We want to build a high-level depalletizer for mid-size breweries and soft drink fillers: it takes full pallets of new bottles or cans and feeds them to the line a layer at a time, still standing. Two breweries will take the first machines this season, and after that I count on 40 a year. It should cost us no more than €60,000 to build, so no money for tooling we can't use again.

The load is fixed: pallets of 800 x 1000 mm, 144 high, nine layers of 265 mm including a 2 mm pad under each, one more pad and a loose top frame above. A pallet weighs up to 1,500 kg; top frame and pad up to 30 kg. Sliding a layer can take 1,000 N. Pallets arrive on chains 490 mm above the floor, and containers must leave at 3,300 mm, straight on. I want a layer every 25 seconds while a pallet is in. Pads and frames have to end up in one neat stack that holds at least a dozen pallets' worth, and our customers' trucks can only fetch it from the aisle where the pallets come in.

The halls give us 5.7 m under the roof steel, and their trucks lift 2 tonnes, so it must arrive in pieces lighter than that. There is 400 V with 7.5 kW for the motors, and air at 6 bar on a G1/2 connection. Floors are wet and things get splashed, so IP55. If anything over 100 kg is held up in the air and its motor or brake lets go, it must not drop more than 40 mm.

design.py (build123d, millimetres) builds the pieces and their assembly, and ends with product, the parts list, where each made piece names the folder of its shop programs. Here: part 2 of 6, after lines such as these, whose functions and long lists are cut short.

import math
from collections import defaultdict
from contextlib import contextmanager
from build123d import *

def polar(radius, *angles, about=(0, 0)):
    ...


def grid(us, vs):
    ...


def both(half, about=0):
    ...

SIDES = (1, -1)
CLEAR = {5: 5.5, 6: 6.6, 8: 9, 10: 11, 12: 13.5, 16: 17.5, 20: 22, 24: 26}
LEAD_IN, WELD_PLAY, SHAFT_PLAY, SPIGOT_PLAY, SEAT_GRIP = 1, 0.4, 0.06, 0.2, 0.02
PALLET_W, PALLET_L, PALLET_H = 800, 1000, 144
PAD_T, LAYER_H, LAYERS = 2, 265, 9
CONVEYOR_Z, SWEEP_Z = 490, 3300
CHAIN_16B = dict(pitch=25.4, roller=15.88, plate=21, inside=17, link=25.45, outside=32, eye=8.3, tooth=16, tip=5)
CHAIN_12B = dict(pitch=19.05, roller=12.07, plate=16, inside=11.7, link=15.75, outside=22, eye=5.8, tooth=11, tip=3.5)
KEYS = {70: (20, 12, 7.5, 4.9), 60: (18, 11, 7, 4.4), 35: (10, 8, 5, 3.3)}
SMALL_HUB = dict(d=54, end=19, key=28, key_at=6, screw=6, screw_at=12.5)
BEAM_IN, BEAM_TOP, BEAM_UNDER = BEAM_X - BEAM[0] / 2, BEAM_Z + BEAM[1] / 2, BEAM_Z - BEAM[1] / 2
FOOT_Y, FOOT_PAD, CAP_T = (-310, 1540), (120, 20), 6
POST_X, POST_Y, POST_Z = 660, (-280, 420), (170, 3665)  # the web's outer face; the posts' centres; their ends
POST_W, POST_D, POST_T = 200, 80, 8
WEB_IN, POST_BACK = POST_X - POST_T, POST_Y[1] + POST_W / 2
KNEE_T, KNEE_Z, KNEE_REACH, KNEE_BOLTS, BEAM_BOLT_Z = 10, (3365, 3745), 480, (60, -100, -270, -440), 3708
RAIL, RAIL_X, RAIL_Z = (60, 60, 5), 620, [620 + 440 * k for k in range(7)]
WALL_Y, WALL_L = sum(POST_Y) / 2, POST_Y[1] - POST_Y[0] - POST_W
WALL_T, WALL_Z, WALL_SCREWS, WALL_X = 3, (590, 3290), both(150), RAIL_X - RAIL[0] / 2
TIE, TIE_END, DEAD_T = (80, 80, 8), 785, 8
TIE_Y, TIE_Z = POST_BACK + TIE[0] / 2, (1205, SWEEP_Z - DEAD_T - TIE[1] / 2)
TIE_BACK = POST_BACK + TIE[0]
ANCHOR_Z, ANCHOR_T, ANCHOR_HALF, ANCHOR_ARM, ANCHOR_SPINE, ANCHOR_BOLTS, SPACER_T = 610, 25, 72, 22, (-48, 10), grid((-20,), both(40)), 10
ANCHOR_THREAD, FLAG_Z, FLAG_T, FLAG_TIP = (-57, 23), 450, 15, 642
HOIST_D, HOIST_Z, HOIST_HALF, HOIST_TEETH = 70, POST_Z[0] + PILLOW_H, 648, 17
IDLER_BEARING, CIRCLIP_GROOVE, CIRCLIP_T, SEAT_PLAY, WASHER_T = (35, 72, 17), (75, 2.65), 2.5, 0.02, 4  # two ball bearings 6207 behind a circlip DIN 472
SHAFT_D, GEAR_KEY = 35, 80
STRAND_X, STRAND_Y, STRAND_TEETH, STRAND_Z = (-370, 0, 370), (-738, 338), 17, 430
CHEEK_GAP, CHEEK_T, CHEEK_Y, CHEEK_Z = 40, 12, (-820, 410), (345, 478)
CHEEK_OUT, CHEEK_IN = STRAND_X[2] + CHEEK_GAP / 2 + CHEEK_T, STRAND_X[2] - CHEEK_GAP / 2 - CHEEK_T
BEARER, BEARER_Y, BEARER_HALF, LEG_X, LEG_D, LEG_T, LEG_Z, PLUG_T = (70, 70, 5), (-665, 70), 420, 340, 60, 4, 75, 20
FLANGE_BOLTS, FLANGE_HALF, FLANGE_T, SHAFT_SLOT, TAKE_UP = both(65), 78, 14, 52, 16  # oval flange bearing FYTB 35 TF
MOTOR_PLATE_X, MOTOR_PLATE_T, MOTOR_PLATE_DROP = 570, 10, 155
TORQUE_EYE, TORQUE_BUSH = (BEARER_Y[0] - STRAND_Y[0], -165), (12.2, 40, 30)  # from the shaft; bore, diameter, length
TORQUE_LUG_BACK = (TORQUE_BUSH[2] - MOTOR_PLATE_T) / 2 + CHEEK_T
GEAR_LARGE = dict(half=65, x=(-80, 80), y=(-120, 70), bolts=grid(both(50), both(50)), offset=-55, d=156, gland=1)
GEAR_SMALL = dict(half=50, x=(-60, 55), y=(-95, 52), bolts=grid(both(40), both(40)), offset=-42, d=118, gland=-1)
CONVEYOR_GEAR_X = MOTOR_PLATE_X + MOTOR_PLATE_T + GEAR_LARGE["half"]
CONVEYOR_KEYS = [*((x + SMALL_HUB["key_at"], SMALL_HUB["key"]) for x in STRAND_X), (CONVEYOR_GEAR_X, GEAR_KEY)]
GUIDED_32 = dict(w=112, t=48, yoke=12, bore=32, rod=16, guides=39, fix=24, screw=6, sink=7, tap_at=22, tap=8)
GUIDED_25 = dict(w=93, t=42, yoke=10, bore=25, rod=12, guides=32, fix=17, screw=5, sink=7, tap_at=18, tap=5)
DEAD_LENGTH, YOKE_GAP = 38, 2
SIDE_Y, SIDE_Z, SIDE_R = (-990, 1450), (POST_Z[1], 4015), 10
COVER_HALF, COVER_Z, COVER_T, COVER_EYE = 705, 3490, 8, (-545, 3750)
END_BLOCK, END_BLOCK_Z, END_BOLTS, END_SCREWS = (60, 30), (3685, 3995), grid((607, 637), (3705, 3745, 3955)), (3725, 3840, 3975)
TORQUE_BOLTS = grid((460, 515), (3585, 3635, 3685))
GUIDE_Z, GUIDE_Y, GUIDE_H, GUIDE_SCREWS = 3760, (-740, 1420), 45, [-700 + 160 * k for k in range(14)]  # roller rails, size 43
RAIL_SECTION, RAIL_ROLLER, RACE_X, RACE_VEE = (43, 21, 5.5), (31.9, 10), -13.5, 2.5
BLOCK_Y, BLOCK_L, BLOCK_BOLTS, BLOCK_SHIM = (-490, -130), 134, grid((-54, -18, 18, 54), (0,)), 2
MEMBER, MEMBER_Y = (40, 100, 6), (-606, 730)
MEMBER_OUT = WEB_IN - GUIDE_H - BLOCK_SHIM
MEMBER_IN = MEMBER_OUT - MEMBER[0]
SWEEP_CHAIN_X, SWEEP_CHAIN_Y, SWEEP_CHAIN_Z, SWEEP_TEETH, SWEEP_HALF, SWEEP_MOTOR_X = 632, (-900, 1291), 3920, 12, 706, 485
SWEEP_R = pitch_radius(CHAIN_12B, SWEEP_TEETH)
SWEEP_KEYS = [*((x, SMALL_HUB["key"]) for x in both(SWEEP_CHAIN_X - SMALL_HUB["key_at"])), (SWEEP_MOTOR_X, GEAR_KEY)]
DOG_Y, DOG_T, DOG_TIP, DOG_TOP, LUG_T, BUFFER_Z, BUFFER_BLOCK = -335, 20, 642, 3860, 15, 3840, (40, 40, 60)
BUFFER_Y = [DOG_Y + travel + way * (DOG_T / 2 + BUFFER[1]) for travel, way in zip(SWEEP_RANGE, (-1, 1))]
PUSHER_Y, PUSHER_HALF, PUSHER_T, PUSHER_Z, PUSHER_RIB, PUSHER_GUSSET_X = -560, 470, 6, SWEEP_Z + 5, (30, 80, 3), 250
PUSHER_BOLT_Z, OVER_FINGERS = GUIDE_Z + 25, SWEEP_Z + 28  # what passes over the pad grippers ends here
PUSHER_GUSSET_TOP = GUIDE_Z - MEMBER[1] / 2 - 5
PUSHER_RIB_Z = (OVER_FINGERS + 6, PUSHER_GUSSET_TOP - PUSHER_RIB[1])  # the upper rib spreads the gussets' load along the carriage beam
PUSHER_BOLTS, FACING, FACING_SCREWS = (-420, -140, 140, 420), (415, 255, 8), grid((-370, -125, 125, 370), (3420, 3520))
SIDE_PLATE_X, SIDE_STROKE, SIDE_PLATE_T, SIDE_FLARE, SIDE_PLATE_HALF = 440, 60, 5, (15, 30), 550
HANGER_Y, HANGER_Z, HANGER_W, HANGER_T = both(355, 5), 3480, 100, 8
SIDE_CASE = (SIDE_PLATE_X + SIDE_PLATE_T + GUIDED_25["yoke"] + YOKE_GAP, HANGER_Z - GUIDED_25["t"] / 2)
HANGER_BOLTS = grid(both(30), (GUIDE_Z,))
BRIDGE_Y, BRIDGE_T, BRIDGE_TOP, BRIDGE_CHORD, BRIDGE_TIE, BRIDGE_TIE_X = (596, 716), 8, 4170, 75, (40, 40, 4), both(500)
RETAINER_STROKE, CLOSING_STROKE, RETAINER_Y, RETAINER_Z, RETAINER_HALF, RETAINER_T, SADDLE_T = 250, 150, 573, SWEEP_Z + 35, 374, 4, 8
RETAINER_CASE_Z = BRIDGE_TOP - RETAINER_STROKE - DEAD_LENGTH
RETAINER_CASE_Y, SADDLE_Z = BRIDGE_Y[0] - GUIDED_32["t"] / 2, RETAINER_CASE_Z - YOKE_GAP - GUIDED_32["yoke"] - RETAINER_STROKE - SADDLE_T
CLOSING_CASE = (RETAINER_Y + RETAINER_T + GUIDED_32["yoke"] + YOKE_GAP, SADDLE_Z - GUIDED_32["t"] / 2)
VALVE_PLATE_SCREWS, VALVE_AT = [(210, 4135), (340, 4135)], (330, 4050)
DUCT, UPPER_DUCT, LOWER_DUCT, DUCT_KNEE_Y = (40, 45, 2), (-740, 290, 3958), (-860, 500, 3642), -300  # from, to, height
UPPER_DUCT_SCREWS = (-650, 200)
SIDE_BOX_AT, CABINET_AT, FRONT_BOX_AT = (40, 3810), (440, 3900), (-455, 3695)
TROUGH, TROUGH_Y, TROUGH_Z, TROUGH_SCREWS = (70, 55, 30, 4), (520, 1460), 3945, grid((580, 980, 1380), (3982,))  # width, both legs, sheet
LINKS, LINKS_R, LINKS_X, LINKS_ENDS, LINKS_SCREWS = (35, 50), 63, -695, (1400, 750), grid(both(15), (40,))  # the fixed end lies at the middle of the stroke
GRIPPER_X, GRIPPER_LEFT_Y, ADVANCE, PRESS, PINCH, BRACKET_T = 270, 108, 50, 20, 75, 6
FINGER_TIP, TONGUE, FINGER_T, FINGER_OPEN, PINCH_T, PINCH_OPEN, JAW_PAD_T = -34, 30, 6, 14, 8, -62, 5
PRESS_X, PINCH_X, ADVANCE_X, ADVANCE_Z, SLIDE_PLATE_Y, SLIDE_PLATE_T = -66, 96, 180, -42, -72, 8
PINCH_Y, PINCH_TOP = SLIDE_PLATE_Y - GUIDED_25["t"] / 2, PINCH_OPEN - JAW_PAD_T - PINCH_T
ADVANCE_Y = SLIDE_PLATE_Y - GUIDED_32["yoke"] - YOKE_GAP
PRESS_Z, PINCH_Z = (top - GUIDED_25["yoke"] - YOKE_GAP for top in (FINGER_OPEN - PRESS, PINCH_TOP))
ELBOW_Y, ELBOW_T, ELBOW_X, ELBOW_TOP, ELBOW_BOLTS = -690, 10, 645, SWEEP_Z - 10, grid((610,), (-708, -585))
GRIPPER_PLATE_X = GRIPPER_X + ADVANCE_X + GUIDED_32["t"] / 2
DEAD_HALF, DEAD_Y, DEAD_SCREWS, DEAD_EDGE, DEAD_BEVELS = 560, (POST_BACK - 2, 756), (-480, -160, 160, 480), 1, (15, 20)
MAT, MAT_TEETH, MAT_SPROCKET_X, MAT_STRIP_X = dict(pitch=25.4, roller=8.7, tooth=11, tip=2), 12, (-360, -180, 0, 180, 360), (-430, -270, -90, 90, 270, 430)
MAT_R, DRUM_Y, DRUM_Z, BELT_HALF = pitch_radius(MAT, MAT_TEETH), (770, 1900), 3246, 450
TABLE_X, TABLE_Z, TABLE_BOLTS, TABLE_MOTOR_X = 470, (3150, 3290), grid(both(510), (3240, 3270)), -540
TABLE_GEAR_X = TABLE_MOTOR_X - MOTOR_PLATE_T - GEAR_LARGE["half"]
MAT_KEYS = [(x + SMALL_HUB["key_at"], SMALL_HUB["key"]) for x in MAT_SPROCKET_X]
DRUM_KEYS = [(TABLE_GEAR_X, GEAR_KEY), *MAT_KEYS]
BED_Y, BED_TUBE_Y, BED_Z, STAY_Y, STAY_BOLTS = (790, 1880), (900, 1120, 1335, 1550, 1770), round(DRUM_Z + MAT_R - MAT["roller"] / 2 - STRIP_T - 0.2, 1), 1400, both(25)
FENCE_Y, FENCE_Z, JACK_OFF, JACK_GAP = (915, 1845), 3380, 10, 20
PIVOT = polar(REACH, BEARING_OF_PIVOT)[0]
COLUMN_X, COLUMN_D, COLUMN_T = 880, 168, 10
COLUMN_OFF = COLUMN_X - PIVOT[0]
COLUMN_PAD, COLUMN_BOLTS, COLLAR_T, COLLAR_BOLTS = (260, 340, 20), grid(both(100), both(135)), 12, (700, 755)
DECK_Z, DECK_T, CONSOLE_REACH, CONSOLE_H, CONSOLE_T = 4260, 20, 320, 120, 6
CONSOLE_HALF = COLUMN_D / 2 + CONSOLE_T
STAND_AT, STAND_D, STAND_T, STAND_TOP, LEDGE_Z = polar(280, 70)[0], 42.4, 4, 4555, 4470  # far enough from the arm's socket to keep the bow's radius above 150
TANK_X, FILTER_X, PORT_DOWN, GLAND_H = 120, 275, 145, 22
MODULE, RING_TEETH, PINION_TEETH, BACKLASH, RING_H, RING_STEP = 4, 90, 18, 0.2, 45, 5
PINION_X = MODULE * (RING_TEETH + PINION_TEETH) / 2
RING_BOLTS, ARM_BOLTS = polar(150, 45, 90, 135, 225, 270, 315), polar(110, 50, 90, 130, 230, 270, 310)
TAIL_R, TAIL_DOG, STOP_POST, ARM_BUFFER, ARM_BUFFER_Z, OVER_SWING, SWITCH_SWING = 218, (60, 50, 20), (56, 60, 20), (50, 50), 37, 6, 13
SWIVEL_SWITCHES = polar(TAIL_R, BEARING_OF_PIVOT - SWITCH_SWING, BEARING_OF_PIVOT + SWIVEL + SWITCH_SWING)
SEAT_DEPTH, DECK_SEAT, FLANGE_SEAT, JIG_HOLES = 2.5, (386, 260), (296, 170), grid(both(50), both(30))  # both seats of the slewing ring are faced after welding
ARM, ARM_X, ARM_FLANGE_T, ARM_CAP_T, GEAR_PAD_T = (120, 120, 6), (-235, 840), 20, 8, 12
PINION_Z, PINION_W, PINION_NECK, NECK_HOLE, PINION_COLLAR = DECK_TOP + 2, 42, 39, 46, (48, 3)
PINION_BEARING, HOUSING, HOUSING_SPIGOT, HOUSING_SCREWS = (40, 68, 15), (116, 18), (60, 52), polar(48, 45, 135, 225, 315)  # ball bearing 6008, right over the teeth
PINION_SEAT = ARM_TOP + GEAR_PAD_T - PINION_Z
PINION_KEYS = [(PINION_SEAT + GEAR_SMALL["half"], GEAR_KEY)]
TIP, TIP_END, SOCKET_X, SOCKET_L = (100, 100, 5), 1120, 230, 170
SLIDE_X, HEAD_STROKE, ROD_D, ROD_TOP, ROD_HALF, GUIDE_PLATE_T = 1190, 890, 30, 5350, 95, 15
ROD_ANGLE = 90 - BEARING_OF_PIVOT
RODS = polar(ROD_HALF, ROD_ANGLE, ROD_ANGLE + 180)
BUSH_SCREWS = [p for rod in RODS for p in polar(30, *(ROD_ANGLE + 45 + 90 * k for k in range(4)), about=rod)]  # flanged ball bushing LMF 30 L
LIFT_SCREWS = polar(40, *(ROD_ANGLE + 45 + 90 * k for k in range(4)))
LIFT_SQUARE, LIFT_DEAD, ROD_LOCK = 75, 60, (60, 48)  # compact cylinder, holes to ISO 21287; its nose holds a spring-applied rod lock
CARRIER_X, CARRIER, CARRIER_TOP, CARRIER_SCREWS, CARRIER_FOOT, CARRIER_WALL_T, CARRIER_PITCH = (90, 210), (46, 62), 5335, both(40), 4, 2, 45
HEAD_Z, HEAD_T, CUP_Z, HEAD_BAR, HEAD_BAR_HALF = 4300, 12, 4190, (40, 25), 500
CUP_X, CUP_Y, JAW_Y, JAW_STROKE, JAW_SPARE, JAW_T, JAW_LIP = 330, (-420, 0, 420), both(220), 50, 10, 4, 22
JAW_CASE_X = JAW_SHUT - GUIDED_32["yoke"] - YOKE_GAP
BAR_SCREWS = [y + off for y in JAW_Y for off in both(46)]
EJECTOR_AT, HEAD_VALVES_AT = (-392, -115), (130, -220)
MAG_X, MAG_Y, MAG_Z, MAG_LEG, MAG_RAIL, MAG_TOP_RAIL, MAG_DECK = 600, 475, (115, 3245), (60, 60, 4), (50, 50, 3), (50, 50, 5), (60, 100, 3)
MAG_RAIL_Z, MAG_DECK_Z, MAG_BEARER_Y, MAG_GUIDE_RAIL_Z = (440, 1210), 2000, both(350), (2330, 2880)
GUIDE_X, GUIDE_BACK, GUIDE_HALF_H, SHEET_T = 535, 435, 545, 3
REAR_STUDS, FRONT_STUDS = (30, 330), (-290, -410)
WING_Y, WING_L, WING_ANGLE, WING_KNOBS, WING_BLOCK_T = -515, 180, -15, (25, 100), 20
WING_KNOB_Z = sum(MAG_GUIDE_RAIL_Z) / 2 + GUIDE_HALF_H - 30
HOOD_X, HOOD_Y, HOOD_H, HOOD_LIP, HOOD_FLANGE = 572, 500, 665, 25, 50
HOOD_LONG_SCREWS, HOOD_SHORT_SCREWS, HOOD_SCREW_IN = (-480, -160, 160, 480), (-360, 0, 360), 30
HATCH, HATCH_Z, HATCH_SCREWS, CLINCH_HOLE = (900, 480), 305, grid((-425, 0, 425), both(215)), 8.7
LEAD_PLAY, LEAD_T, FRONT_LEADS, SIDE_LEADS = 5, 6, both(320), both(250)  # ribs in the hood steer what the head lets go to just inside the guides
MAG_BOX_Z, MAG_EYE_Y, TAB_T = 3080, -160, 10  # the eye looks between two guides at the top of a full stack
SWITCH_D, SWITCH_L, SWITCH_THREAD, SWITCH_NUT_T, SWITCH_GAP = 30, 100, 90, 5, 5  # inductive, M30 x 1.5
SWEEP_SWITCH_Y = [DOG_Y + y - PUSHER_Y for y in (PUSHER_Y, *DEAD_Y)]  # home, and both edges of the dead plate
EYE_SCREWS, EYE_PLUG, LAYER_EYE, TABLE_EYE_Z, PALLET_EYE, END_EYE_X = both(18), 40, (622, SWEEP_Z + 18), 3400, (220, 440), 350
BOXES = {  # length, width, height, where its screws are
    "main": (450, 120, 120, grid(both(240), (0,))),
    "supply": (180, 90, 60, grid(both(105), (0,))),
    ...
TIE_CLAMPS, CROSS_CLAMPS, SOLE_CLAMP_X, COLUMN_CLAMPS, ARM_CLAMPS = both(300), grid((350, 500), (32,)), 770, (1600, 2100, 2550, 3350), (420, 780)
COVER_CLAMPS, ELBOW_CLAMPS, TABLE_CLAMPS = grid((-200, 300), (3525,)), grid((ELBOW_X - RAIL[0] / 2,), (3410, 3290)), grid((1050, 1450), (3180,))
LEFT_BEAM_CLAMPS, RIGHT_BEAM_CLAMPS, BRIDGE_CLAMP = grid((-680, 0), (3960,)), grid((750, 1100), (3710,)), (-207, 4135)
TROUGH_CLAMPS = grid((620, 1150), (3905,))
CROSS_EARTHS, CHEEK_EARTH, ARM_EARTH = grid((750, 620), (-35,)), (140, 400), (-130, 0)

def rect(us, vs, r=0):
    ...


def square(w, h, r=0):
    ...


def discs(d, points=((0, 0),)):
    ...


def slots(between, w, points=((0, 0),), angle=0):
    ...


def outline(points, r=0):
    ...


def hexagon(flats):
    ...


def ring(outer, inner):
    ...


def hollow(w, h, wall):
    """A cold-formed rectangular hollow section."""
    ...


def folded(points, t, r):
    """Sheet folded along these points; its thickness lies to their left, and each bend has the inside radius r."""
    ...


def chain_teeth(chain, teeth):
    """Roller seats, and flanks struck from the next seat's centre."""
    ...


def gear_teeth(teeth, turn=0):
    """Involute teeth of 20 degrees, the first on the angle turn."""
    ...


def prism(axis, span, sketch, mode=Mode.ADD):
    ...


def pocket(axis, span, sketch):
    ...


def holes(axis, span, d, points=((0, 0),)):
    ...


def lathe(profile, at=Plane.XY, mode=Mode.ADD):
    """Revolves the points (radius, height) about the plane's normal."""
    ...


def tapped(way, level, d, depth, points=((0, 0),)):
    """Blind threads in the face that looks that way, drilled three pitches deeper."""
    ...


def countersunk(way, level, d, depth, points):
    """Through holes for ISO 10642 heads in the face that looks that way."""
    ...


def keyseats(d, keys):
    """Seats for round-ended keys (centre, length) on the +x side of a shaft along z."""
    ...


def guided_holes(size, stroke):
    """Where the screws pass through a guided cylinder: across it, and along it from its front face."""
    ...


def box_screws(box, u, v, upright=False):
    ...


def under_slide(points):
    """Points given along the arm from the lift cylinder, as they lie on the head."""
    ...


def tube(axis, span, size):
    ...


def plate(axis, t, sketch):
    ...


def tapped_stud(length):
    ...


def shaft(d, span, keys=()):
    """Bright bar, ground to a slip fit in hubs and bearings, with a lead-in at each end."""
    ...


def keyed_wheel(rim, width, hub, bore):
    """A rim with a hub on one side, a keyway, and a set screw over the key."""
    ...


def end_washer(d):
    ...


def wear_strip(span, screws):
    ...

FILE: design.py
def make_motor_plate():
    """The torque arm of a geared motor that rides on its shaft."""
    face, (y, z) = (0, MOTOR_PLATE_T), TORQUE_EYE
    with BuildPart() as part:
        prism("X", face, outline([(-70, 70), (70, 70), (70, -100), (y + 36, z + 15), (y + 36, z - 36), (y - 36, z - 36), (-70, -70)], 12))
        holes("X", face, SHAFT_SLOT)
        holes("X", face, CLEAR[8], GEAR_LARGE["bolts"])
        holes("X", face, TORQUE_BUSH[1], [TORQUE_EYE])
    return part.part


def make_torque_lug():  # it caps the tube, and takes the bolt of the torque arm's bush
    with BuildPart() as part:
        prism("X", (0, CHEEK_T), rect(both(BEARER[0] / 2), (TORQUE_EYE[1] - 22, BEARER[1] - MOTOR_PLATE_DROP), 10))
        holes("X", (0, CHEEK_T), 12, [(0, TORQUE_EYE[1])])
    return part.part


def gear_shaft(span, keys, end):
    """The geared motor is held on by a screw in that end."""
    with BuildPart() as part:
        add(shaft(SHAFT_D, span, keys))
        tapped(sign(end) + "Z", span[end > 0], 8, 20)
    return part.part


def make_conveyor_shaft():
    return gear_shaft((-CHEEK_OUT - 48, CONVEYOR_GEAR_X + GEAR_LARGE["half"]), CONVEYOR_KEYS, 1)


def make_conveyor_sprocket():
    return keyed_wheel(chain_teeth(CHAIN_12B, STRAND_TEETH), CHAIN_12B["tooth"], SMALL_HUB, SHAFT_D)


# Sweep frame


def side_beam(side):
    """Its web's outer face is x = 0, and its flanges point toward the shaft."""
    web, (low, top) = (-POST_T, 0), SIDE_Z
    with BuildPart() as part:
        prism("Y", SIDE_Y, folded([(-POST_D, low), (0, low), (0, top), (-POST_D, top)], POST_T, SIDE_R))
        pocket("X", web, slots(120, SHAFT_SLOT, [(SWEEP_CHAIN_Y[0] - 60, SWEEP_CHAIN_Z)]))
        pocket("X", web, slots(30, CLEAR[16], [(SWEEP_CHAIN_Y[1], SWEEP_CHAIN_Z)]))  # take-up
        holes("X", web, CLEAR[12], [(SWEEP_CHAIN_Y[0], SWEEP_CHAIN_Z + z) for z in FLANGE_BOLTS])
        holes("X", web, 8, grid([y + off for y in POST_Y for off in KNEE_BOLTS] + [STAY_Y + off for off in STAY_BOLTS], (BEAM_BOLT_Z,)))
        holes("X", web, 8, grid(GUIDE_SCREWS, (GUIDE_Z,)))
        holes("X", web, CLEAR[8], grid((SIDE_Y[0] + END_BLOCK[1] / 2,), END_SCREWS))
        holes("X", web, CLEAR[8], [(y + way * off, BUFFER_Z) for y, way in zip(BUFFER_Y, (-1, 1)) for off in (28, 48)])
        if side > 0:
            holes("X", web, 6, box_screws("side", *SIDE_BOX_AT) + RIGHT_BEAM_CLAMPS)
            holes("X", web, 6, grid(UPPER_DUCT_SCREWS, UPPER_DUCT[2:]))
            holes("Z", (low, low + POST_T), 8, [(x - POST_X, y) for x, y in ELBOW_BOLTS])
        else:
            holes("X", web, 6, [(CABINET_AT[0] + y, CABINET_AT[1]) for y, _ in BOXES["valves"][3]] + LEFT_BEAM_CLAMPS + TROUGH_SCREWS + TROUGH_CLAMPS)
            holes("X", web, SWITCH_D + 0.5, grid(SWEEP_SWITCH_Y, (BUFFER_Z,)))
            mirror(about=Plane.YZ, mode=Mode.REPLACE)
    return part.part


def make_right_side_beam():
    return side_beam(1)


def make_left_side_beam():
    return side_beam(-1)


def make_end_block():
    with BuildPart() as part:
        prism("Z", END_BLOCK_Z, square(*END_BLOCK))
        holes("Y", both(END_BLOCK[1] / 2), 10, [(x - WEB_IN + END_BLOCK[0] / 2, z) for x, z in END_BOLTS])
        tapped("+X", END_BLOCK[0] / 2, 8, 16, grid((0,), END_SCREWS))
    return part.part


def make_front_cover():
    face = (-COVER_T, 0)
    with BuildPart() as part:
        prism("Y", face, rect(both(COVER_HALF), (COVER_Z, SIDE_Z[1]), 8))
        holes("Y", face, CLEAR[10], [(side * x, z) for side in SIDES for x, z in END_BOLTS])
        holes("Y", face, CLEAR[8], TORQUE_BOLTS + box_screws("front", *FRONT_BOX_AT))
        holes("Y", face, 6, COVER_CLAMPS)
        holes("Y", face, 36, [COVER_EYE])
    return part.part


def make_torque_bracket():
    x, (y, z) = SWEEP_MOTOR_X + GEAR_LARGE["half"], (SWEEP_CHAIN_Y[0] - SIDE_Y[0], SWEEP_CHAIN_Z)
    leg = (x, x + 8)
    with BuildPart() as part:
        prism("Z", (3560, z + 70), folded([(435, 0), (leg[1], 0), (leg[1], y + 70)], 8, SIDE_R))
        pocket("X", leg, rect((y - 20, y + 70), (3560, z - 68)))
        holes("X", leg, SHAFT_SLOT, [(y, z)])
        holes("X", leg, 8, [(y + a, z + b) for a, b in GEAR_LARGE["bolts"]])
        holes("Y", (0, 8), 8, TORQUE_BOLTS)
    return part.part


def make_buffer_block():
    w, h, length = BUFFER_BLOCK
    with BuildPart() as part:
        prism("Y", (0, length), square(w, h))
        tapped("-Y", 0, 8, 12)
        holes("X", both(w / 2), 8, [(28, 0), (48, 0)])
    return part.part


def make_sweep_shaft():
    return shaft(SHAFT_D, both(SWEEP_HALF), SWEEP_KEYS)


def make_sweep_sprocket():
    return keyed_wheel(chain_teeth(CHAIN_12B, SWEEP_TEETH), CHAIN_12B["tooth"], SMALL_HUB, SHAFT_D)


def duct(span, screws):
    with BuildPart() as part:
        prism("Y", span[:2], hollow(*DUCT))
        holes("X", (-DUCT[0] / 2, 0), CLEAR[6], grid(screws, (0,)))
        holes("X", (0, DUCT[0] / 2), 13, grid(screws, (0,)))  # the screws' way in
    return part.part


def make_upper_duct():
    return duct(UPPER_DUCT, UPPER_DUCT_SCREWS)


def make_lower_duct():
    return duct(LOWER_DUCT, [y + DUCT_KNEE_Y for y in POST_Y])


def make_carrier_trough():
    w, inner, outer, t = TROUGH
    with BuildPart() as part:
        prism("Y", TROUGH_Y, folded([(-w, outer), (-w, 0), (0, 0), (0, inner)], t, t))
        holes("X", (-t, 0), CLEAR[6], [(y, z - TROUGH_Z) for y, z in TROUGH_SCREWS])
        holes("Z", (0, t), 5, [(POST_X + LINKS_X + x, LINKS_ENDS[0] + y) for x, y in LINKS_SCREWS])
    return part.part


# Sweep carriage


def make_carriage_member():
    with BuildPart() as part:
        prism("Y", MEMBER_Y, hollow(*MEMBER))
        screws = [(at + y, z) for at in BLOCK_Y for y, z in BLOCK_BOLTS]
        holes("X", (0, MEMBER[0] / 2), CLEAR[8], screws)
        holes("X", (-MEMBER[0] / 2, 0), 15, screws)  # the screws' way in
        holes("X", (-MEMBER[0] / 2, 0), 6, [(at + y, z - GUIDE_Z) for at in HANGER_Y for y, z in HANGER_BOLTS])
    return part.part


def make_carriage_beam():
    with BuildPart() as part:
        prism("X", both(MEMBER_IN), hollow(*MEMBER))
        holes("Y", (0, MEMBER[0] / 2), 6, grid(PUSHER_BOLTS, (PUSHER_BOLT_Z - GUIDE_Z,)))
    return part.part


def make_block_shim():  # changed for thinner or thicker ones, to set the floating side to the middle of its float
    with BuildPart() as part:
        prism("X", (0, BLOCK_SHIM), square(BLOCK_L, RAIL_SECTION[0], 3))
        holes("X", (0, BLOCK_SHIM), CLEAR[8], BLOCK_BOLTS)
    return part.part


def make_chain_dog():  # it carries the chain's lug, meets the buffers and passes the switches
    foot, toe = GUIDE_Z + MEMBER[1] / 2, MEMBER_IN + 2 * MEMBER[2]
    return plate("Y", DOG_T, outline([(toe, foot), (MEMBER_OUT, foot), (MEMBER_OUT, foot - 35), (MEMBER_OUT + 15, foot - 35), (DOG_TIP, foot),
                                      (DOG_TIP, DOG_TOP), (MEMBER_OUT, DOG_TOP), (toe, foot + 20)]))


def make_chain_lug():  # an inner link of the sweep chain: the connecting links at its two ends go through these eyes
    face, strand, eyes = both(LUG_T / 2), SWEEP_CHAIN_Z - SWEEP_R, both(CHAIN_12B["pitch"] / 2)
    with BuildPart() as part:
        prism("X", face, rect(both(17.5), (DOG_TOP, strand + CHAIN_12B["plate"] / 2), 4))
        holes("X", face, CHAIN_12B["eye"], grid(eyes, (strand,)))
    return part.part


def make_bridge_plate():
    face, under, shoulder = (0, BRIDGE_T), BRIDGE_TOP - BRIDGE_CHORD, SIDE_Z[1] + 15
    half = [(70, RETAINER_CASE_Z), (70, under - 40), (110, under), (MEMBER_IN - 110, under), (MEMBER_IN - 60, under - 70), (MEMBER_IN - 60, GUIDE_Z - 40),
            (MEMBER_IN, GUIDE_Z - 40), (MEMBER_IN, shoulder), (650, shoulder), (650, shoulder + 20), (555, BRIDGE_TOP)]
    with BuildPart() as part:
        prism("Y", face, outline(half + [(-x, z) for x, z in half[::-1]], 4))
        pocket("Y", face, slots(70, 28, grid((-410, -275, -140, 140, 275, 410), (BRIDGE_TOP - BRIDGE_CHORD / 2,))))
        holes("Y", face, 6, [(x, RETAINER_CASE_Z - z) for x, z in guided_holes(GUIDED_32, RETAINER_STROKE)] + VALVE_PLATE_SCREWS + [BRIDGE_CLAMP])
    return part.part


def make_bridge_tie():
    return tube("Y", (BRIDGE_Y[0] + BRIDGE_T, BRIDGE_Y[1]), BRIDGE_TIE)


def make_carrier_shelf():  # it takes the cable chain's moving end along
    back, end = BRIDGE_Y[1] + BRIDGE_T, LINKS_ENDS[1]
    with BuildPart() as part:
        prism("Z", (-BRIDGE_T, 0), outline([(-540, back), (-540, back + 30), (-640, end + 60), (LINKS_X - 30, end + 60), (LINKS_X - 30, end), (-650, end), (-630, back)], 4))
        holes("Z", (-BRIDGE_T, 0), 5, [(LINKS_X + x, end + y) for x, y in LINKS_SCREWS])
    return part.part


def make_valve_plate():
    with BuildPart() as part:
        prism("Y", (-CAP_T, 0), outline([(175, 3965), (480, 3965), (480, 4030), (370, BRIDGE_TOP), (175, BRIDGE_TOP)], 6))
        holes("Y", (-CAP_T, 0), CLEAR[6], VALVE_PLATE_SCREWS)
        holes("Y", (-CAP_T, 0), 6, box_screws("cage", *VALVE_AT))
    return part.part


def finger_notches(face):  # the front and the left pad gripper pass here
    room, edge = 8, PUSHER_HALF + 10
    finger = (GRIPPER_X + PRESS_X - GUIDED_25["w"] / 2 - room, GRIPPER_X + TONGUE / 2 + room)
    for span in (finger, (-edge, FINGER_TIP + ADVANCE + room - PALLET_W / 2), (PALLET_W / 2 - FINGER_TIP - ADVANCE - room, edge)):
        pocket("Y", face, rect(span, (SWEEP_Z - 10, OVER_FINGERS), 4))


def make_pusher_plate():
    face = (-PUSHER_T, 0)
    with BuildPart() as part:
        prism("Y", face, rect(both(PUSHER_HALF), (PUSHER_Z, GUIDE_Z + MEMBER[1] / 2), 5))
        finger_notches(face)
        pocket("Y", face, slots(6, CLEAR[6], grid(PUSHER_BOLTS, (PUSHER_BOLT_Z,)), 90))  # its gap over the dead plate is set in these
        holes("Y", face, 6, FACING_SCREWS)
    return part.part


def make_pusher_rib():
    return tube("X", both(PUSHER_HALF), PUSHER_RIB)


def make_pusher_gusset():
    foot, under, top, rib = PUSHER_RIB_Z[0] + PUSHER_RIB[1], PUSHER_RIB_Z[1], PUSHER_GUSSET_TOP, -PUSHER_RIB[0]
    return plate("X", PUSHER_T, outline([(0, foot), (-24, foot), (-180, foot + 95), (-180, foot + 115), (-40, top), (rib, top), (rib, under), (0, under)]))


def make_pusher_facing():
    half, high, t = FACING
    with BuildPart() as part:
        prism("Y", (0, t), rect(both(half), (PUSHER_Z, PUSHER_Z + high), 5))
        finger_notches((0, t))
        countersunk("+Y", t, 6, t, FACING_SCREWS)
    return part.part


def make_side_plate():  # its lower edge is flared, to lead a leaning stack in
    (out, high), top = SIDE_FLARE, HANGER_Z - 6
    with BuildPart() as part:
        prism("Y", both(SIDE_PLATE_HALF), folded([(0, top), (0, OVER_FINGERS + high), (out, OVER_FINGERS)], SIDE_PLATE_T, SIDE_PLATE_T))
        countersunk("-X", 0, 5, SIDE_PLATE_T, [(y + off, SIDE_CASE[1]) for y in both((HANGER_Y[1] - HANGER_Y[0]) / 2) for off in both(GUIDED_25["tap_at"])])
    return part.part


def make_plate_hanger():  # a side plate's cylinder hangs under its foot
    foot = SIDE_CASE[0] - MEMBER_IN
    with BuildPart() as part:
        prism("Y", both(HANGER_W / 2), folded([(foot, HANGER_Z), (0, HANGER_Z), (0, GUIDE_Z + 36)], HANGER_T, SIDE_R))
        holes("X", (-HANGER_T, 0), CLEAR[6], HANGER_BOLTS)
        holes("Z", (HANGER_Z, HANGER_Z + HANGER_T), 5, [(foot - along, y) for y, along in guided_holes(GUIDED_25, SIDE_STROKE)])
    return part.part


def make_retainer_saddle():  # it hangs the closing cylinder under the lifting one
    screws = [(x, CLOSING_CASE[0] - along) for x, along in guided_holes(GUIDED_32, CLOSING_STROKE)]
    with BuildPart() as part:
        prism("Z", (0, SADDLE_T), rect(both(45), (RETAINER_CASE_Y - 22, screws[-1][1] + 12), 6))
        holes("Z", (0, SADDLE_T), 6, screws)
        countersunk("-Z", 0, 8, SADDLE_T, grid(both(GUIDED_32["tap_at"]), (RETAINER_CASE_Y,)))
    return part.part


def make_retainer():
    face, top = (0, RETAINER_T), SADDLE_Z - 4
    with BuildPart() as part:
        prism("X", both(RETAINER_HALF), folded([(0, top), (0, RETAINER_Z), (30, RETAINER_Z)], RETAINER_T, RETAINER_T))
        for side in SIDES:
            pocket("Y", face, outline([(side * 70, top), (side * RETAINER_HALF, top), (side * RETAINER_HALF, HANGER_Z)]))
        holes("Y", face, CLEAR[8], grid(both(GUIDED_32["tap_at"]), CLOSING_CASE[1:]))
    return part.part


# Pad grippers


def advance_screws():
    return [(ADVANCE_Y + y, ADVANCE_Z + z) for z, y in guided_holes(GUIDED_32, ADVANCE)]


def make_gripper_elbow():  # the face of the bracket; its tip shields the gripper
    inner, top, low = GRIPPER_X + 20, SIDE_Z[0] - ELBOW_T, ELBOW_TOP - 95
    return plate("Y", ELBOW_T, outline([(inner, low), (ELBOW_X, low), (ELBOW_X, top), (585, top), (555, top - 75), (510, ELBOW_TOP), (inner, ELBOW_TOP)]))


def make_elbow_post():  # it takes the pad's drag off the flat plate
    with BuildPart() as part:
        prism("Z", (ELBOW_TOP - RAIL[1] - 10, SIDE_Z[0] - ELBOW_T), hollow(*RAIL))
        holes("Y", (0, RAIL[1] / 2), 6, [(0, z) for _, z in ELBOW_CLAMPS])
    return part.part


def make_elbow_arm():
    return tube("X", (GRIPPER_PLATE_X + ELBOW_T, ELBOW_X - RAIL[0]), RAIL)


def make_elbow_foot():
    with BuildPart() as part:
        prism("Z", (-ELBOW_T, 0), rect((578, 652), (ELBOW_BOLTS[0][1] - 15, ELBOW_BOLTS[1][1] + 15), 6))
        holes("Z", (-ELBOW_T, 0), CLEAR[8], ELBOW_BOLTS)
    return part.part


def make_gripper_plate():
    with BuildPart() as part:
        prism("X", (0, ELBOW_T), rect((ELBOW_Y + ELBOW_T + PALLET_L / 2, ADVANCE_Y), both(GUIDED_32["w"] / 2, ADVANCE_Z), 5))
        holes("X", (0, ELBOW_T), 6, advance_screws())
    return part.part


def make_gripper_bracket():  # it shares the left wall's two top screws
    face, wall = ADVANCE_X + GUIDED_32["t"] / 2, PALLET_W / 2 - WALL_X + WALL_T
    screws = [(GRIPPER_LEFT_Y - WALL_Y - y, RAIL_Z[-1] - SWEEP_Z) for y in WALL_SCREWS]
    with BuildPart() as part:
        prism("Z", both(GUIDED_32["w"] / 2 - 2, ADVANCE_Z), folded([(screws[1][0] - 20, wall), (face + BRACKET_T, wall), (face + BRACKET_T, ADVANCE_Y)], BRACKET_T, BRACKET_T))
        holes("X", (face, face + BRACKET_T), 6, advance_screws())
        holes("Y", (wall, wall + BRACKET_T), CLEAR[5], screws)
    return part.part


def make_gripper_slide():  # the upper tongue's cylinder and the lower one's are screwed to its back
    face, top, low, half = (0, SLIDE_PLATE_T), FINGER_OPEN - PRESS - 3, PINCH_TOP - 27, GUIDED_25["w"] / 2
    with BuildPart() as part:
        prism("Y", face, rect((PRESS_X - 30, ADVANCE_X + 22), (low, top), 5))
        prism("Y", face, rect(both(half - 12, PINCH_X), (PINCH_Z - PINCH - DEAD_LENGTH, top), 5))
        pocket("Y", face, rect(both(TONGUE / 2 + 3), (PINCH_TOP - 3, top + 10), 3))
        holes("Y", face, CLEAR[8], grid((ADVANCE_X,), both(GUIDED_32["tap_at"], ADVANCE_Z)))
        holes("Y", face, 5, [(at + x, level + z) for at, level, stroke in ((PRESS_X, PRESS_Z, PRESS), (PINCH_X, PINCH_Z, PINCH)) for x, z in guided_holes(GUIDED_25, stroke)])
    return part.part


def tongue(at, t):
    """It is screwed to the yoke of the cylinder at that x."""
    way = math.copysign(1, at)
    near, far, half, (back, front) = way * TONGUE / 2, at + way * 32, -way * TONGUE / 2, both(19, PINCH_Y)
    with BuildPart() as part:
        prism("Z", (0, t), outline([(half, back), (far, back), (far, front), (near, front), (near, FINGER_TIP), (half, FINGER_TIP)], 2))
        holes("Z", (0, t), CLEAR[5], grid(both(GUIDED_25["tap_at"], at), (PINCH_Y,)))
    return part.part


def make_gripper_finger():  # the upper tongue, which comes down on the pad's edge
    return tongue(PRESS_X, FINGER_T)


def make_pinch_jaw():
    return tongue(PINCH_X, PINCH_T)


def make_pinch_pad():
    return plate("Z", JAW_PAD_T, rect(both(TONGUE / 2), (FINGER_TIP - 20, FINGER_TIP), 2))


# Dead plate and discharge table


def dead_blank():
    with BuildPart() as part:
        prism("Z", (-DEAD_T, 0), rect(both(DEAD_HALF), DEAD_Y))
        countersunk("+Z", 0, 6, DEAD_T, grid(DEAD_SCREWS, (TIE_Y,)))
    return part.part


def make_dead_plate():
    """A ramp at the front takes up a layer that stands low; the rear edge is undercut, to lie close over the mat."""
    (front, back), drop = DEAD_Y, DEAD_T - DEAD_EDGE
    ramp, undercut = (drop / math.tan(math.radians(angle)) for angle in DEAD_BEVELS)
    with BuildPart() as part:
        add(dead_blank())
        pocket("X", both(DEAD_HALF), outline([(front, 0), (front + ramp, 0), (front, -drop)]))
        pocket("X", both(DEAD_HALF), outline([(back, -DEAD_T), (back - undercut, -DEAD_T), (back, -DEAD_EDGE)]))
    return part.part


def make_table_cheek():
    """Behind the pusher's reach it rises as a fence beside the belt."""
    face, (low, top), (nose, head), front = (0, CHEEK_T), TABLE_Z, DRUM_Y, TIE_BACK + CHEEK_T
    lobe, back = DRUM_Z - MOTOR_PLATE_DROP - 5, head + 100
    fence = [(FENCE_Y[1], top), (FENCE_Y[1] - 30, FENCE_Z), (FENCE_Y[0] + 30, FENCE_Z), (FENCE_Y[0], top)]
    with BuildPart() as part:
        prism("X", face, outline([(front, low), (back - 280, low), (back - 220, lobe), (back, lobe), (back, top), *fence, (front, top)]))
        pocket("X", face, slots(100, SHAFT_SLOT, grid(DRUM_Y, (DRUM_Z + 50,)), 90))
        pocket("X", face, slots(TAKE_UP, CLEAR[12], [(head + off, DRUM_Z) for off in FLANGE_BOLTS]))
        holes("X", face, 12, [(nose + off, DRUM_Z) for off in FLANGE_BOLTS])
        holes("X", face, 6, TABLE_CLAMPS)
    return part.part


def make_jack_lug():  # its screw pushes the head shaft's bearing back, to take up the mat
    with BuildPart() as part:
        prism("Y", (-CHEEK_T, 0), rect((0, 25), both(22)))
        holes("Y", (-CHEEK_T, 0), 8, [(JACK_OFF, 0)])
    return part.part


def make_table_front():
    with BuildPart() as part:
        prism("Y", (0, CHEEK_T), rect(both(535), TABLE_Z, 5))
        holes("Y", (0, CHEEK_T), CLEAR[8], TABLE_BOLTS)
    return part.part


def make_bed_tube():
    with BuildPart() as part:
        prism("X", both(TABLE_X), hollow(*RAIL))
        holes("Z", (0, RAIL[1] / 2), 5, grid(MAT_STRIP_X, (0,)))
    return part.part


def make_mat_strip():
    return wear_strip(BED_Y, BED_TUBE_Y)


def make_table_bearer():
    return tube("X", both(POST_X), RAIL)


def make_table_stay():
    with BuildPart() as part:
        prism("X", (0, KNEE_T), rect(both(48), (TABLE_Z[0] - RAIL[1] - 10, KNEE_Z[1]), 8))
        holes("X", (0, KNEE_T), CLEAR[8], grid(STAY_BOLTS, (BEAM_BOLT_Z,)))
        holes("X", (0, KNEE_T), 5, grid(EYE_SCREWS, (TABLE_EYE_Z,)))
    return part.part


def make_motor_stub():
    return tube("X", (TABLE_MOTOR_X + TORQUE_LUG_BACK, -TABLE_X - CHEEK_T), BEARER)


def make_nose_drum_shaft():
    return shaft(SHAFT_D, both(TABLE_X + CHEEK_T + 48), MAT_KEYS)


def make_head_drum_shaft():
    return gear_shaft((TABLE_GEAR_X - GEAR_LARGE["half"], TABLE_X + CHEEK_T + 48), DRUM_KEYS, -1)


# Column and console


def make_column():
    with BuildPart() as part:
        prism("Z", (BEAM_TOP + 2 * COLUMN_PAD[2], DECK_Z), ring(COLUMN_D, COLUMN_D - 2 * COLUMN_T))
        holes("Y", (0, COLUMN_D / 2), 6, grid((0,), COLUMN_CLAMPS))
    return part.part


def make_column_foot():
    with BuildPart() as part:
        prism("Z", (0, COLUMN_PAD[2]), square(*COLUMN_PAD[:2], 15))
        holes("Z", (0, COLUMN_PAD[2]), CLEAR[16], COLUMN_BOLTS)
        holes("Z", (0, COLUMN_PAD[2]), 100)
    return part.part

def make_column_collar():
    face, y = (0, COLLAR_T), TIE_Y - PIVOT[1]
    with BuildPart() as part:
        prism("Z", face, discs(COLUMN_D + 44))
        prism("Z", face, rect((COLLAR_BOLTS[0] - COLUMN_X - 22, 0), both(35, y), 8))
        holes("Z", face, COLUMN_D + WELD_PLAY)
        holes("Z", face, 11, [(x - COLUMN_X, y) for x in COLLAR_BOLTS])  # wide, so that the column can be set plumb
    return part.part


def deck_blank():
    face = (0, DECK_T)
    with BuildPart() as part:
        prism("Z", face, discs(344))
        prism("Z", face, discs(COLUMN_D + 22, [(COLUMN_OFF, 0)]))
        prism("Z", face, rect((0, CONSOLE_REACH + 10), both(CONSOLE_HALF + 10), 15))
        prism("Z", face, rect((-TAIL_R - 40, 0), (-35, 105), 25))
        prism("Z", face, rect(both(45, STAND_AT[0]), (0, STAND_AT[1] + 45), 40))
        holes("Z", face, CLEAR[12], RING_BOLTS)
        holes("Z", face, SWITCH_D + 0.5, SWIVEL_SWITCHES)
        holes("Z", face, STAND_D + WELD_PLAY, [STAND_AT])
        holes("Z", face, 12, grid((TANK_X, FILTER_X), (0,)))
        holes("Z", face, CLEAR[8], JIG_HOLES)  # inside the slewing ring
    return part.part


def make_console_deck():
    with BuildPart() as part:
        add(deck_blank())
        pocket("Z", (DECK_T - SEAT_DEPTH, DECK_T), ring(*DECK_SEAT))
    return part.part


def make_stop_post():
    w, high, t = STOP_POST
    with BuildPart() as part:
        prism("Y", (0, t), rect(both(w / 2), (0, high)))
        holes("Y", (0, t), 10, [(0, ARM_BUFFER_Z)])
    return part.part


def make_console_cheek():
    return plate("Y", CONSOLE_T, rect((COLUMN_OFF - 15, CONSOLE_REACH - CONSOLE_T), (-CONSOLE_H, 0)))


def make_console_end():
    return plate("X", CONSOLE_T, rect(both(CONSOLE_HALF), (-CONSOLE_H, 0), 2))


def pipe(length):
    with BuildPart() as part:
        prism("Z", (-length, 0), ring(STAND_D, STAND_D - 2 * STAND_T))
    return part.part


def make_stand_pipe():  # it leads the cables to the bow, outside the swing of the arm's tail
    return pipe(STAND_TOP - DECK_Z)


def make_stand_ledge():
    with BuildPart() as part:
        prism("Z", (0, CAP_T), rect((-35, 100), both(35), 10))
        holes("Z", (0, CAP_T), STAND_D + WELD_PLAY)
    return part.part


# Arm


def make_loop_socket():
    return pipe(SOCKET_L)


def make_arm_tube():
    under, top = (-ARM[1] / 2, 0), (0, ARM[1] / 2)
    with BuildPart() as part:
        prism("X", ARM_X, hollow(*ARM))
        holes("Z", top, NECK_HOLE, [(PINION_X, 0)])
        holes("Z", under, HOUSING_SPIGOT[0], [(PINION_X, 0)])
        holes("Z", under, 6, [(PINION_X + x, y) for x, y in HOUSING_SCREWS])
        holes("Z", top, 6, box_screws("arm", 0, 0) + [ARM_EARTH])
        holes("Y", (-ARM[0] / 2, 0), 6, grid(ARM_CLAMPS, (0,)))
    return part.part


def make_tail_dog():
    w, high, t = TAIL_DOG
    return plate("X", t, rect(both(w / 2), (-high, 0)))


def flange_blank():
    with BuildPart() as part:
        prism("Z", (0, ARM_FLANGE_T), discs(260))
        holes("Z", (0, ARM_FLANGE_T), CLEAR[12], ARM_BOLTS)  # the pinion's mesh is set in their play
        holes("Z", (0, ARM_FLANGE_T), CLEAR[8], JIG_HOLES)  # the arm's tube covers these
    return part.part


def make_arm_flange():
    with BuildPart() as part:
        add(flange_blank())
        pocket("Z", (0, SEAT_DEPTH), ring(*FLANGE_SEAT))
    return part.part


def make_arm_cap():
    return plate("X", ARM_CAP_T, square(*ARM[:2], 10))


def make_gear_pad():
    with BuildPart() as part:
        prism("Z", (0, GEAR_PAD_T), square(108, 108, 6))
        holes("Z", (0, GEAR_PAD_T), NECK_HOLE)
        holes("Z", (0, GEAR_PAD_T), 8, GEAR_SMALL["bolts"])
    return part.part


def make_arm_tip():
    return tube("X", (ARM_X[1] + ARM_CAP_T, TIP_END), TIP)


def guide_plate(upper):
    face = (0, GUIDE_PLATE_T)
    with BuildPart() as part:
        prism("Z", face, rect((-160, 125), both(66), 10))
        prism("Z", face, slots(2 * ROD_HALF, 104, angle=ROD_ANGLE))
        if upper:
            holes("Z", face, ROD_D + 6, RODS)
            pocket("Z", face, Rot(0, 0, ROD_ANGLE) * square(LIFT_SQUARE + 2, LIFT_SQUARE + 2, 8))
            pocket("Z", face, rect((CARRIER_X[0] - CARRIER[0] / 2 - 3, CARRIER_X[1]), both(CARRIER_SCREWS[1] + 12), 4))
        else:
            holes("Z", face, 45.5, RODS)
            holes("Z", face, 6, BUSH_SCREWS)
            holes("Z", face, ROD_LOCK[0] + 0.3)
            holes("Z", face, 6, grid(CARRIER_X[:1], CARRIER_SCREWS))
            holes("Z", face, CLEAR[8], LIFT_SCREWS)
    return part.part


def make_lower_guide_plate():
    return guide_plate(upper=False)


def make_upper_guide_plate():
    return guide_plate(upper=True)


def make_pinion_shaft():  # the bearing is pressed on from the top, against the collar
    r, top = (SHAFT_D - SHAFT_PLAY) / 2, PINION_SEAT + 2 * GEAR_SMALL["half"] - 0.5
    collar, seat, neck = PINION_COLLAR[0] / 2, (PINION_BEARING[0] + SEAT_GRIP) / 2, PINION_NECK / 2
    low = PINION_W + PINION_COLLAR[1]
    high = low + PINION_BEARING[2]
    with BuildPart() as part:
        prism("Z", (0, PINION_W), gear_teeth(PINION_TEETH))
        lathe([(0, PINION_W), (collar, PINION_W), (collar, low), (seat, low), (seat, high), (neck, high + 2), (neck, PINION_SEAT), (r, PINION_SEAT),
               (r, top - LEAD_IN), (r - LEAD_IN, top), (0, top)])
        keyseats(SHAFT_D, PINION_KEYS)
        tapped("+Z", top, 8, 20)
    return part.part


def make_pinion_housing():  # its spigot centres it in the arm's bottom wall
    (d, t), (spigot, bore) = HOUSING, HOUSING_SPIGOT
    seat, pilot, top = (PINION_BEARING[1] - SEAT_GRIP) / 2, (spigot - SPIGOT_PLAY) / 2, t + ARM[2]
    with BuildPart() as part:
        lathe([(seat + LEAD_IN, 0), (d / 2, 0), (d / 2, t), (pilot, t), (pilot, top - LEAD_IN), (pilot - LEAD_IN, top), (bore / 2, top),
               (bore / 2, PINION_BEARING[2]), (seat, PINION_BEARING[2]), (seat, LEAD_IN)])
        countersunk("-Z", 0, 6, t, HOUSING_SCREWS)
    return part.part


def make_pinion_washer():
    return end_washer(48)


# Head


def jaw_screws(side):
    return [(side * (JAW_CASE_X + along), y + off) for y in JAW_Y for off, along in guided_holes(GUIDED_32, JAW_STROKE)]


def make_head_plate():
    face, tip = (-HEAD_T, 0), JAW_CASE_X + 4
    with BuildPart() as part:
        prism("Z", face, rect((-170, 60), JAW_Y))
        for y in JAW_Y:
            prism("Z", face, rect(both(tip), both(60, y), 12))
        prism("Z", face, rect((-432, -100), (-200, -75), 20))
        holes("Z", face, CLEAR[12], under_slide([(0, 0), *RODS]))
        holes("Z", face, 6, jaw_screws(1) + jaw_screws(-1) + grid(both(CUP_X), BAR_SCREWS) + under_slide(grid(CARRIER_X[1:], CARRIER_SCREWS)))
        holes("Z", face, 6, box_screws("head", *HEAD_VALVES_AT))
        holes("Z", face, 8, [EJECTOR_AT])
    return part.part


def make_cup_bar():
    with BuildPart() as part:
        prism("Y", both(HEAD_BAR_HALF), rect(both(HEAD_BAR[0] / 2), (0, HEAD_BAR[1])))
        holes("Z", (0, HEAD_BAR[1]), 16, grid((0,), CUP_Y))
        holes("Z", (0, HEAD_BAR[1]), CLEAR[6], grid((0,), BAR_SCREWS))
    return part.part


def make_frame_jaw():  # its lip goes under the top frame
    lip = CUP_Z - PAD_T - 1 - (HEAD_Z - HEAD_T - GUIDED_32["t"] / 2)
    with BuildPart() as part:
        prism("Y", both(55), folded([(0, 20), (0, lip), (-JAW_LIP, lip)], JAW_T, JAW_T))
        holes("X", (0, JAW_T), CLEAR[8], grid(both(GUIDED_32["tap_at"]), (0,)))
    return part.part


def make_jaw_pad():
    return plate("X", JAW_PAD_T, square(100, 24, 3))


# Magazine


def make_magazine_leg():
    return tube("Z", MAG_Z, MAG_LEG)


def make_leg_box_plate():
    with BuildPart() as part:
        prism("X", (-TAB_T, 0), square(32, 320, 4))
        holes("X", (-TAB_T, 0), 6, box_screws("magazine", 0, 0, upright=True))
    return part.part


def make_eye_plate():
    with BuildPart() as part:
        prism("Z", (0, TAB_T), square(26, 70, 4))
        holes("Z", (0, TAB_T), 5, grid((0,), EYE_SCREWS))
    return part.part


def make_leg_plate():
    with BuildPart() as part:
        prism("Z", (-PLUG_T, 0), square(*MAG_LEG[:2], 8))
        holes("Z", (-PLUG_T, 0), 20)
    return part.part


def magazine_rail(axis, size, screws=()):
    with BuildPart() as part:
        prism(axis, both((MAG_X if axis == "X" else MAG_Y) - MAG_LEG[0] / 2), hollow(*size))
        if screws:
            holes("Z", (0, size[1] / 2), 5, screws)
    return part.part


def make_long_rail():
    return magazine_rail("X", MAG_RAIL)


def make_short_rail():
    return magazine_rail("Y", MAG_RAIL)


def make_long_top_rail():
    return magazine_rail("X", MAG_TOP_RAIL, grid(HOOD_LONG_SCREWS, (HOOD_Y - HOOD_SCREW_IN - MAG_Y,)))


def make_short_top_rail():
    return magazine_rail("Y", MAG_TOP_RAIL, grid((HOOD_X + HOOD_SCREW_IN - MAG_X,), HOOD_SHORT_SCREWS))


def make_long_deck_beam():
    return magazine_rail("X", MAG_DECK)


def make_short_deck_beam():
    return magazine_rail("Y", MAG_DECK, grid((0,), [MAG_EYE_Y + y for y in EYE_SCREWS]))


def make_guide_stud():
    return tapped_stud(MAG_X - MAG_RAIL[0] / 2 - GUIDE_X - SHEET_T)


def magazine_guide(line, studs):
    """It is alike at both ends, so the left one is the right one turned over."""
    with BuildPart() as part:
        prism("Z", both(GUIDE_HALF_H), folded(line, SHEET_T, 4))
        holes("X", (0, SHEET_T), CLEAR[8], grid(studs, both((MAG_GUIDE_RAIL_Z[1] - MAG_GUIDE_RAIL_Z[0]) / 2)))
    return part.part


def make_corner_guide():
    return magazine_guide([(80 - GUIDE_X, GUIDE_BACK), (0, GUIDE_BACK), (0, -80)], REAR_STUDS)


def make_wing_guide():
    return magazine_guide([(0, -240), (0, WING_Y), polar(WING_L, WING_ANGLE, about=(0, WING_Y))[0]], FRONT_STUDS)


def knob_holes(d, z, depth):
    """Square to a wing's flare, from its front face."""
    for along in WING_KNOBS:
        extrude(Plane((*polar(along, WING_ANGLE, about=(0, WING_Y))[0], z), z_dir=(*polar(1, WING_ANGLE + 90)[0], 0)) * discs(d), amount=depth, mode=Mode.SUBTRACT)


def make_left_wing_guide():
    with BuildPart() as part:
        add(make_wing_guide())
        knob_holes(CLEAR[6], sum(MAG_GUIDE_RAIL_Z) / 2 - WING_KNOB_Z, SHEET_T)
    return part.part


def wing_blank():
    back, root = -MAG_Y - MAG_LEG[1] / 2, polar(SHEET_T, WING_ANGLE + 90, about=(0, WING_Y))[0]
    near, far = (polar(along, WING_ANGLE, about=root)[0] for along in (WING_KNOBS[0] - 12, WING_KNOBS[1] + 22))
    with BuildPart() as part:
        prism("Z", both(WING_BLOCK_T / 2), outline([near, far, (far[0], back), (near[0], back)]))
    return part.part


def make_wing_block():  # two knobs clamp the left wing's top to it
    with BuildPart() as part:
        add(wing_blank())
        knob_holes(6, 0, 60)
    return part.part


def make_hood_front():
    with BuildPart() as part:
        prism("X", both(HOOD_X + SHEET_T + 3), folded([(-HOOD_FLANGE, 0), (0, 0), (0, HOOD_H), (HOOD_LIP, HOOD_H + HOOD_LIP)], SHEET_T, 4))
        holes("Z", (0, SHEET_T), CLEAR[5], grid(HOOD_LONG_SCREWS, (-HOOD_SCREW_IN,)))
    return part.part


def make_hood_side():
    web, half = (0, SHEET_T), HOOD_Y - SHEET_T
    with BuildPart() as part:
        prism("Y", both(half), folded([(HOOD_LIP, HOOD_H + HOOD_LIP), (0, HOOD_H), (0, 0), (HOOD_FLANGE, 0)], SHEET_T, 4))
        for side in SIDES:  # clear of the front panels' flanges
            pocket("X", (0, HOOD_FLANGE), rect((side * (HOOD_Y - HOOD_FLANGE - 2), side * half), (0, 20)))
        holes("Z", (0, SHEET_T), CLEAR[5], grid((HOOD_SCREW_IN,), HOOD_SHORT_SCREWS))
        pocket("X", web, rect(both(HATCH[0] / 2 - 50), both(HATCH[1] / 2 - 50, HATCH_Z), 20))
        holes("X", web, CLINCH_HOLE, [(y, HATCH_Z + z) for y, z in HATCH_SCREWS])
    return part.part


def make_hood_hatch():
    with BuildPart() as part:
        prism("X", (0, SHEET_T), square(*HATCH, 20))
        holes("X", (0, SHEET_T), CLEAR[6], HATCH_SCREWS)
    return part.part


def make_front_lead_in():
    wall, tip, heel = -SHEET_T, GUIDE_BACK - LEAD_PLAY - HOOD_Y, -HOOD_FLANGE - 3
    return plate("X", LEAD_T, outline([(wall, 10), (wall, 260), (tip, -30), (tip, -45), (heel, -45), (heel, SHEET_T), (wall - 7, SHEET_T)]))


def make_side_lead_in():
    tip = GUIDE_X - LEAD_PLAY - HOOD_X
    return plate("Y", LEAD_T, outline([(0, 10), (0, 110), (tip, -30), (tip, -45), (tip + 20, -45)]))


# Bought: fasteners


def make_screw(standard, d, length):
    shank = [(0, -length), (d / 2 - 0.6, -length), (d / 2, 0.6 - length)]
    socket = {5: 4, 6: 5, 8: 6, 10: 8, 12: 10}.get(d)
    with BuildPart() as part:
        if standard == "ISO4762":
            r = {5: 8.5, 6: 10, 8: 13, 10: 16, 12: 18}[d] / 2
            lathe([*shank, (d / 2, 0), (r, 0), (r, 0.9 * d), (r - 0.1 * d, d), (0, d)])
            pocket("Z", (0.45 * d, d), hexagon(socket))
        elif standard == "ISO4017":
            flats, high = {8: (13, 5.3), 12: (18, 7.5), 16: (24, 10), 20: (30, 12.5)}[d]
            lathe([*shank, (d / 2, 0), (0, 0)])
            prism("Z", (0, high), hexagon(flats))
        elif standard == "ISO7380":
            r, high = {5: 9.5, 6: 10.5, 8: 14, 10: 17.5}[d] / 2, 0.55 * d
            lathe([*shank, (d / 2, 0), (r, 0), (r, 0.2 * high), (0.75 * r, 0.7 * high), (0.45 * r, high), (0, high)])
            pocket("Z", (0.4 * high, high), hexagon(socket - 1))
        elif standard == "ISO10642":
            lathe([*shank, (d / 2, -0.62 * d), (1.12 * d, 0), (0, 0)])
            pocket("Z", (-0.35 * d, 0), hexagon(socket - 1))
        else:
            lathe([*shank, (d / 2, 0), (0, 0)])
            pocket("Z", (-0.4 * length, 0), hexagon(d / 2))
    return part.part


def make_nut(d, flats, high, collar=0):
    """collar: the height of a lock nut's nylon insert."""
    with BuildPart() as part:
        prism("Z", (0, high), hexagon(flats))
        if collar:
            lathe([(0, high), (0.47 * flats, high), (0.4 * flats, high + collar), (0, high + collar)])
        holes("Z", (0, high + collar), d)
    return part.part


def make_clinch_nut():
    with BuildPart() as part:
        lathe([(3, -0.9), (CLINCH_HOLE / 2, -0.9), (CLINCH_HOLE / 2, 0), (5.5, 0), (5.5, 4), (3, 4)])
    return part.part


def make_star_knob():
    with BuildPart() as part:
        lathe([(0, -12), (3, -12), (3, 0), (7, 0), (7, 10), (16, 13), (16, 20), (12, 23), (0, 23)])
        holes("Z", (10, 23), 10, polar(18, *range(0, 360, 60)))
    return part.part


def make_circlip():
    face = (-CIRCLIP_T, 0)
    with BuildPart() as part:
        prism("Z", face, ring(CIRCLIP_GROOVE[0], 63))
        pocket("Z", face, rect((0, CIRCLIP_GROOVE[0]), both(9)))
        holes("Z", face, 3, polar(34, -22, 22))
    return part.part


def make_anchor_bolt():
    """A threaded eye as wide as the chain's inner link, with its lock nut."""
    (tail, neck), half = ANCHOR_THREAD, CHAIN_16B["plate"] / 2
    eye = neck + 2 * half
    with BuildPart() as part:
        prism("Z", ANCHOR_THREAD, discs(12))
        prism("Z", (0, 10), hexagon(18))
        prism("X", both(ANCHOR_T / 2), rect(both(half), (neck, eye)))
        prism("X", both(ANCHOR_T / 2), discs(2 * half, [(0, eye)]))
        holes("X", both(ANCHOR_T / 2), CHAIN_16B["eye"], [(0, eye)])
    return part.part


def make_washer(bore, d, t):
    return plate("Z", t, ring(d, bore))


def make_key(d, length):
    w, h, depth, _ = KEYS[d]
    with BuildPart() as part:
        prism("X", (d / 2 - depth, d / 2 - depth + h), slots(length - w, w, angle=90))
    return part.part


def make_foot(d, high, under, anchor):
    """A levelling foot with its M20 spindle and lock nut; under is the height of the plate that it is screwed into."""
    reach = d / 2 + 2.5 * anchor
    with BuildPart() as part:
        lathe([(0, 0), (d / 2, 0), (d / 2, 0.4 * high), (22, high), (10, high), (10, under + 45), (0, under + 45)])
        prism("Z", (under - 16, under), hexagon(30))
        prism("Z", (0, 0.3 * high), slots(reach, 2.5 * anchor, [(reach / 2, 0)]))  # a flat lug for the floor anchor, out where a drill reaches it
        holes("Z", (0, high), CLEAR[anchor], [(reach, 0)])
    return part.part


def make_torque_bush():
    bore, d, length = TORQUE_BUSH
    with BuildPart() as part:
        prism("Z", both(length / 2 - 4), ring(d, bore))
        prism("Z", both(length / 2), ring(22, bore))
    return part.part


def make_buffer(size, thread, length):
    with BuildPart() as part:
        prism("Z", (0, size[1]), discs(size[0]))
        fillet(part.edges().sort_by(Axis.Z)[-1], 3)
        prism("Z", (-length, 0), discs(thread))
    return part.part


# Bought: bearings, guides and chains


def make_bearing_ring(size, outer):
    """The outer ring with balls and seals, or the inner one."""
    bore, d, width = size
    between = round(bore + 0.32 * (d - bore))
    return plate("Z", width, ring(d, between + 0.04) if outer else ring(between, bore))


def insert_ring(bore, d, span, ball, screw, screw_at):
    """The inner ring of a bearing insert, with its race and its set screw's hole."""
    with BuildPart() as part:
        prism("Z", span, discs(d))
        prism("Z", ball, discs(d + 12))
        holes("Z", span, bore)
        holes("X", (0, d), screw, [(0, screw_at)])
    return part.part


def make_pillow_ring():
    return insert_ring(HOIST_D, 90, (-36, 40), both(10), 10, 33)
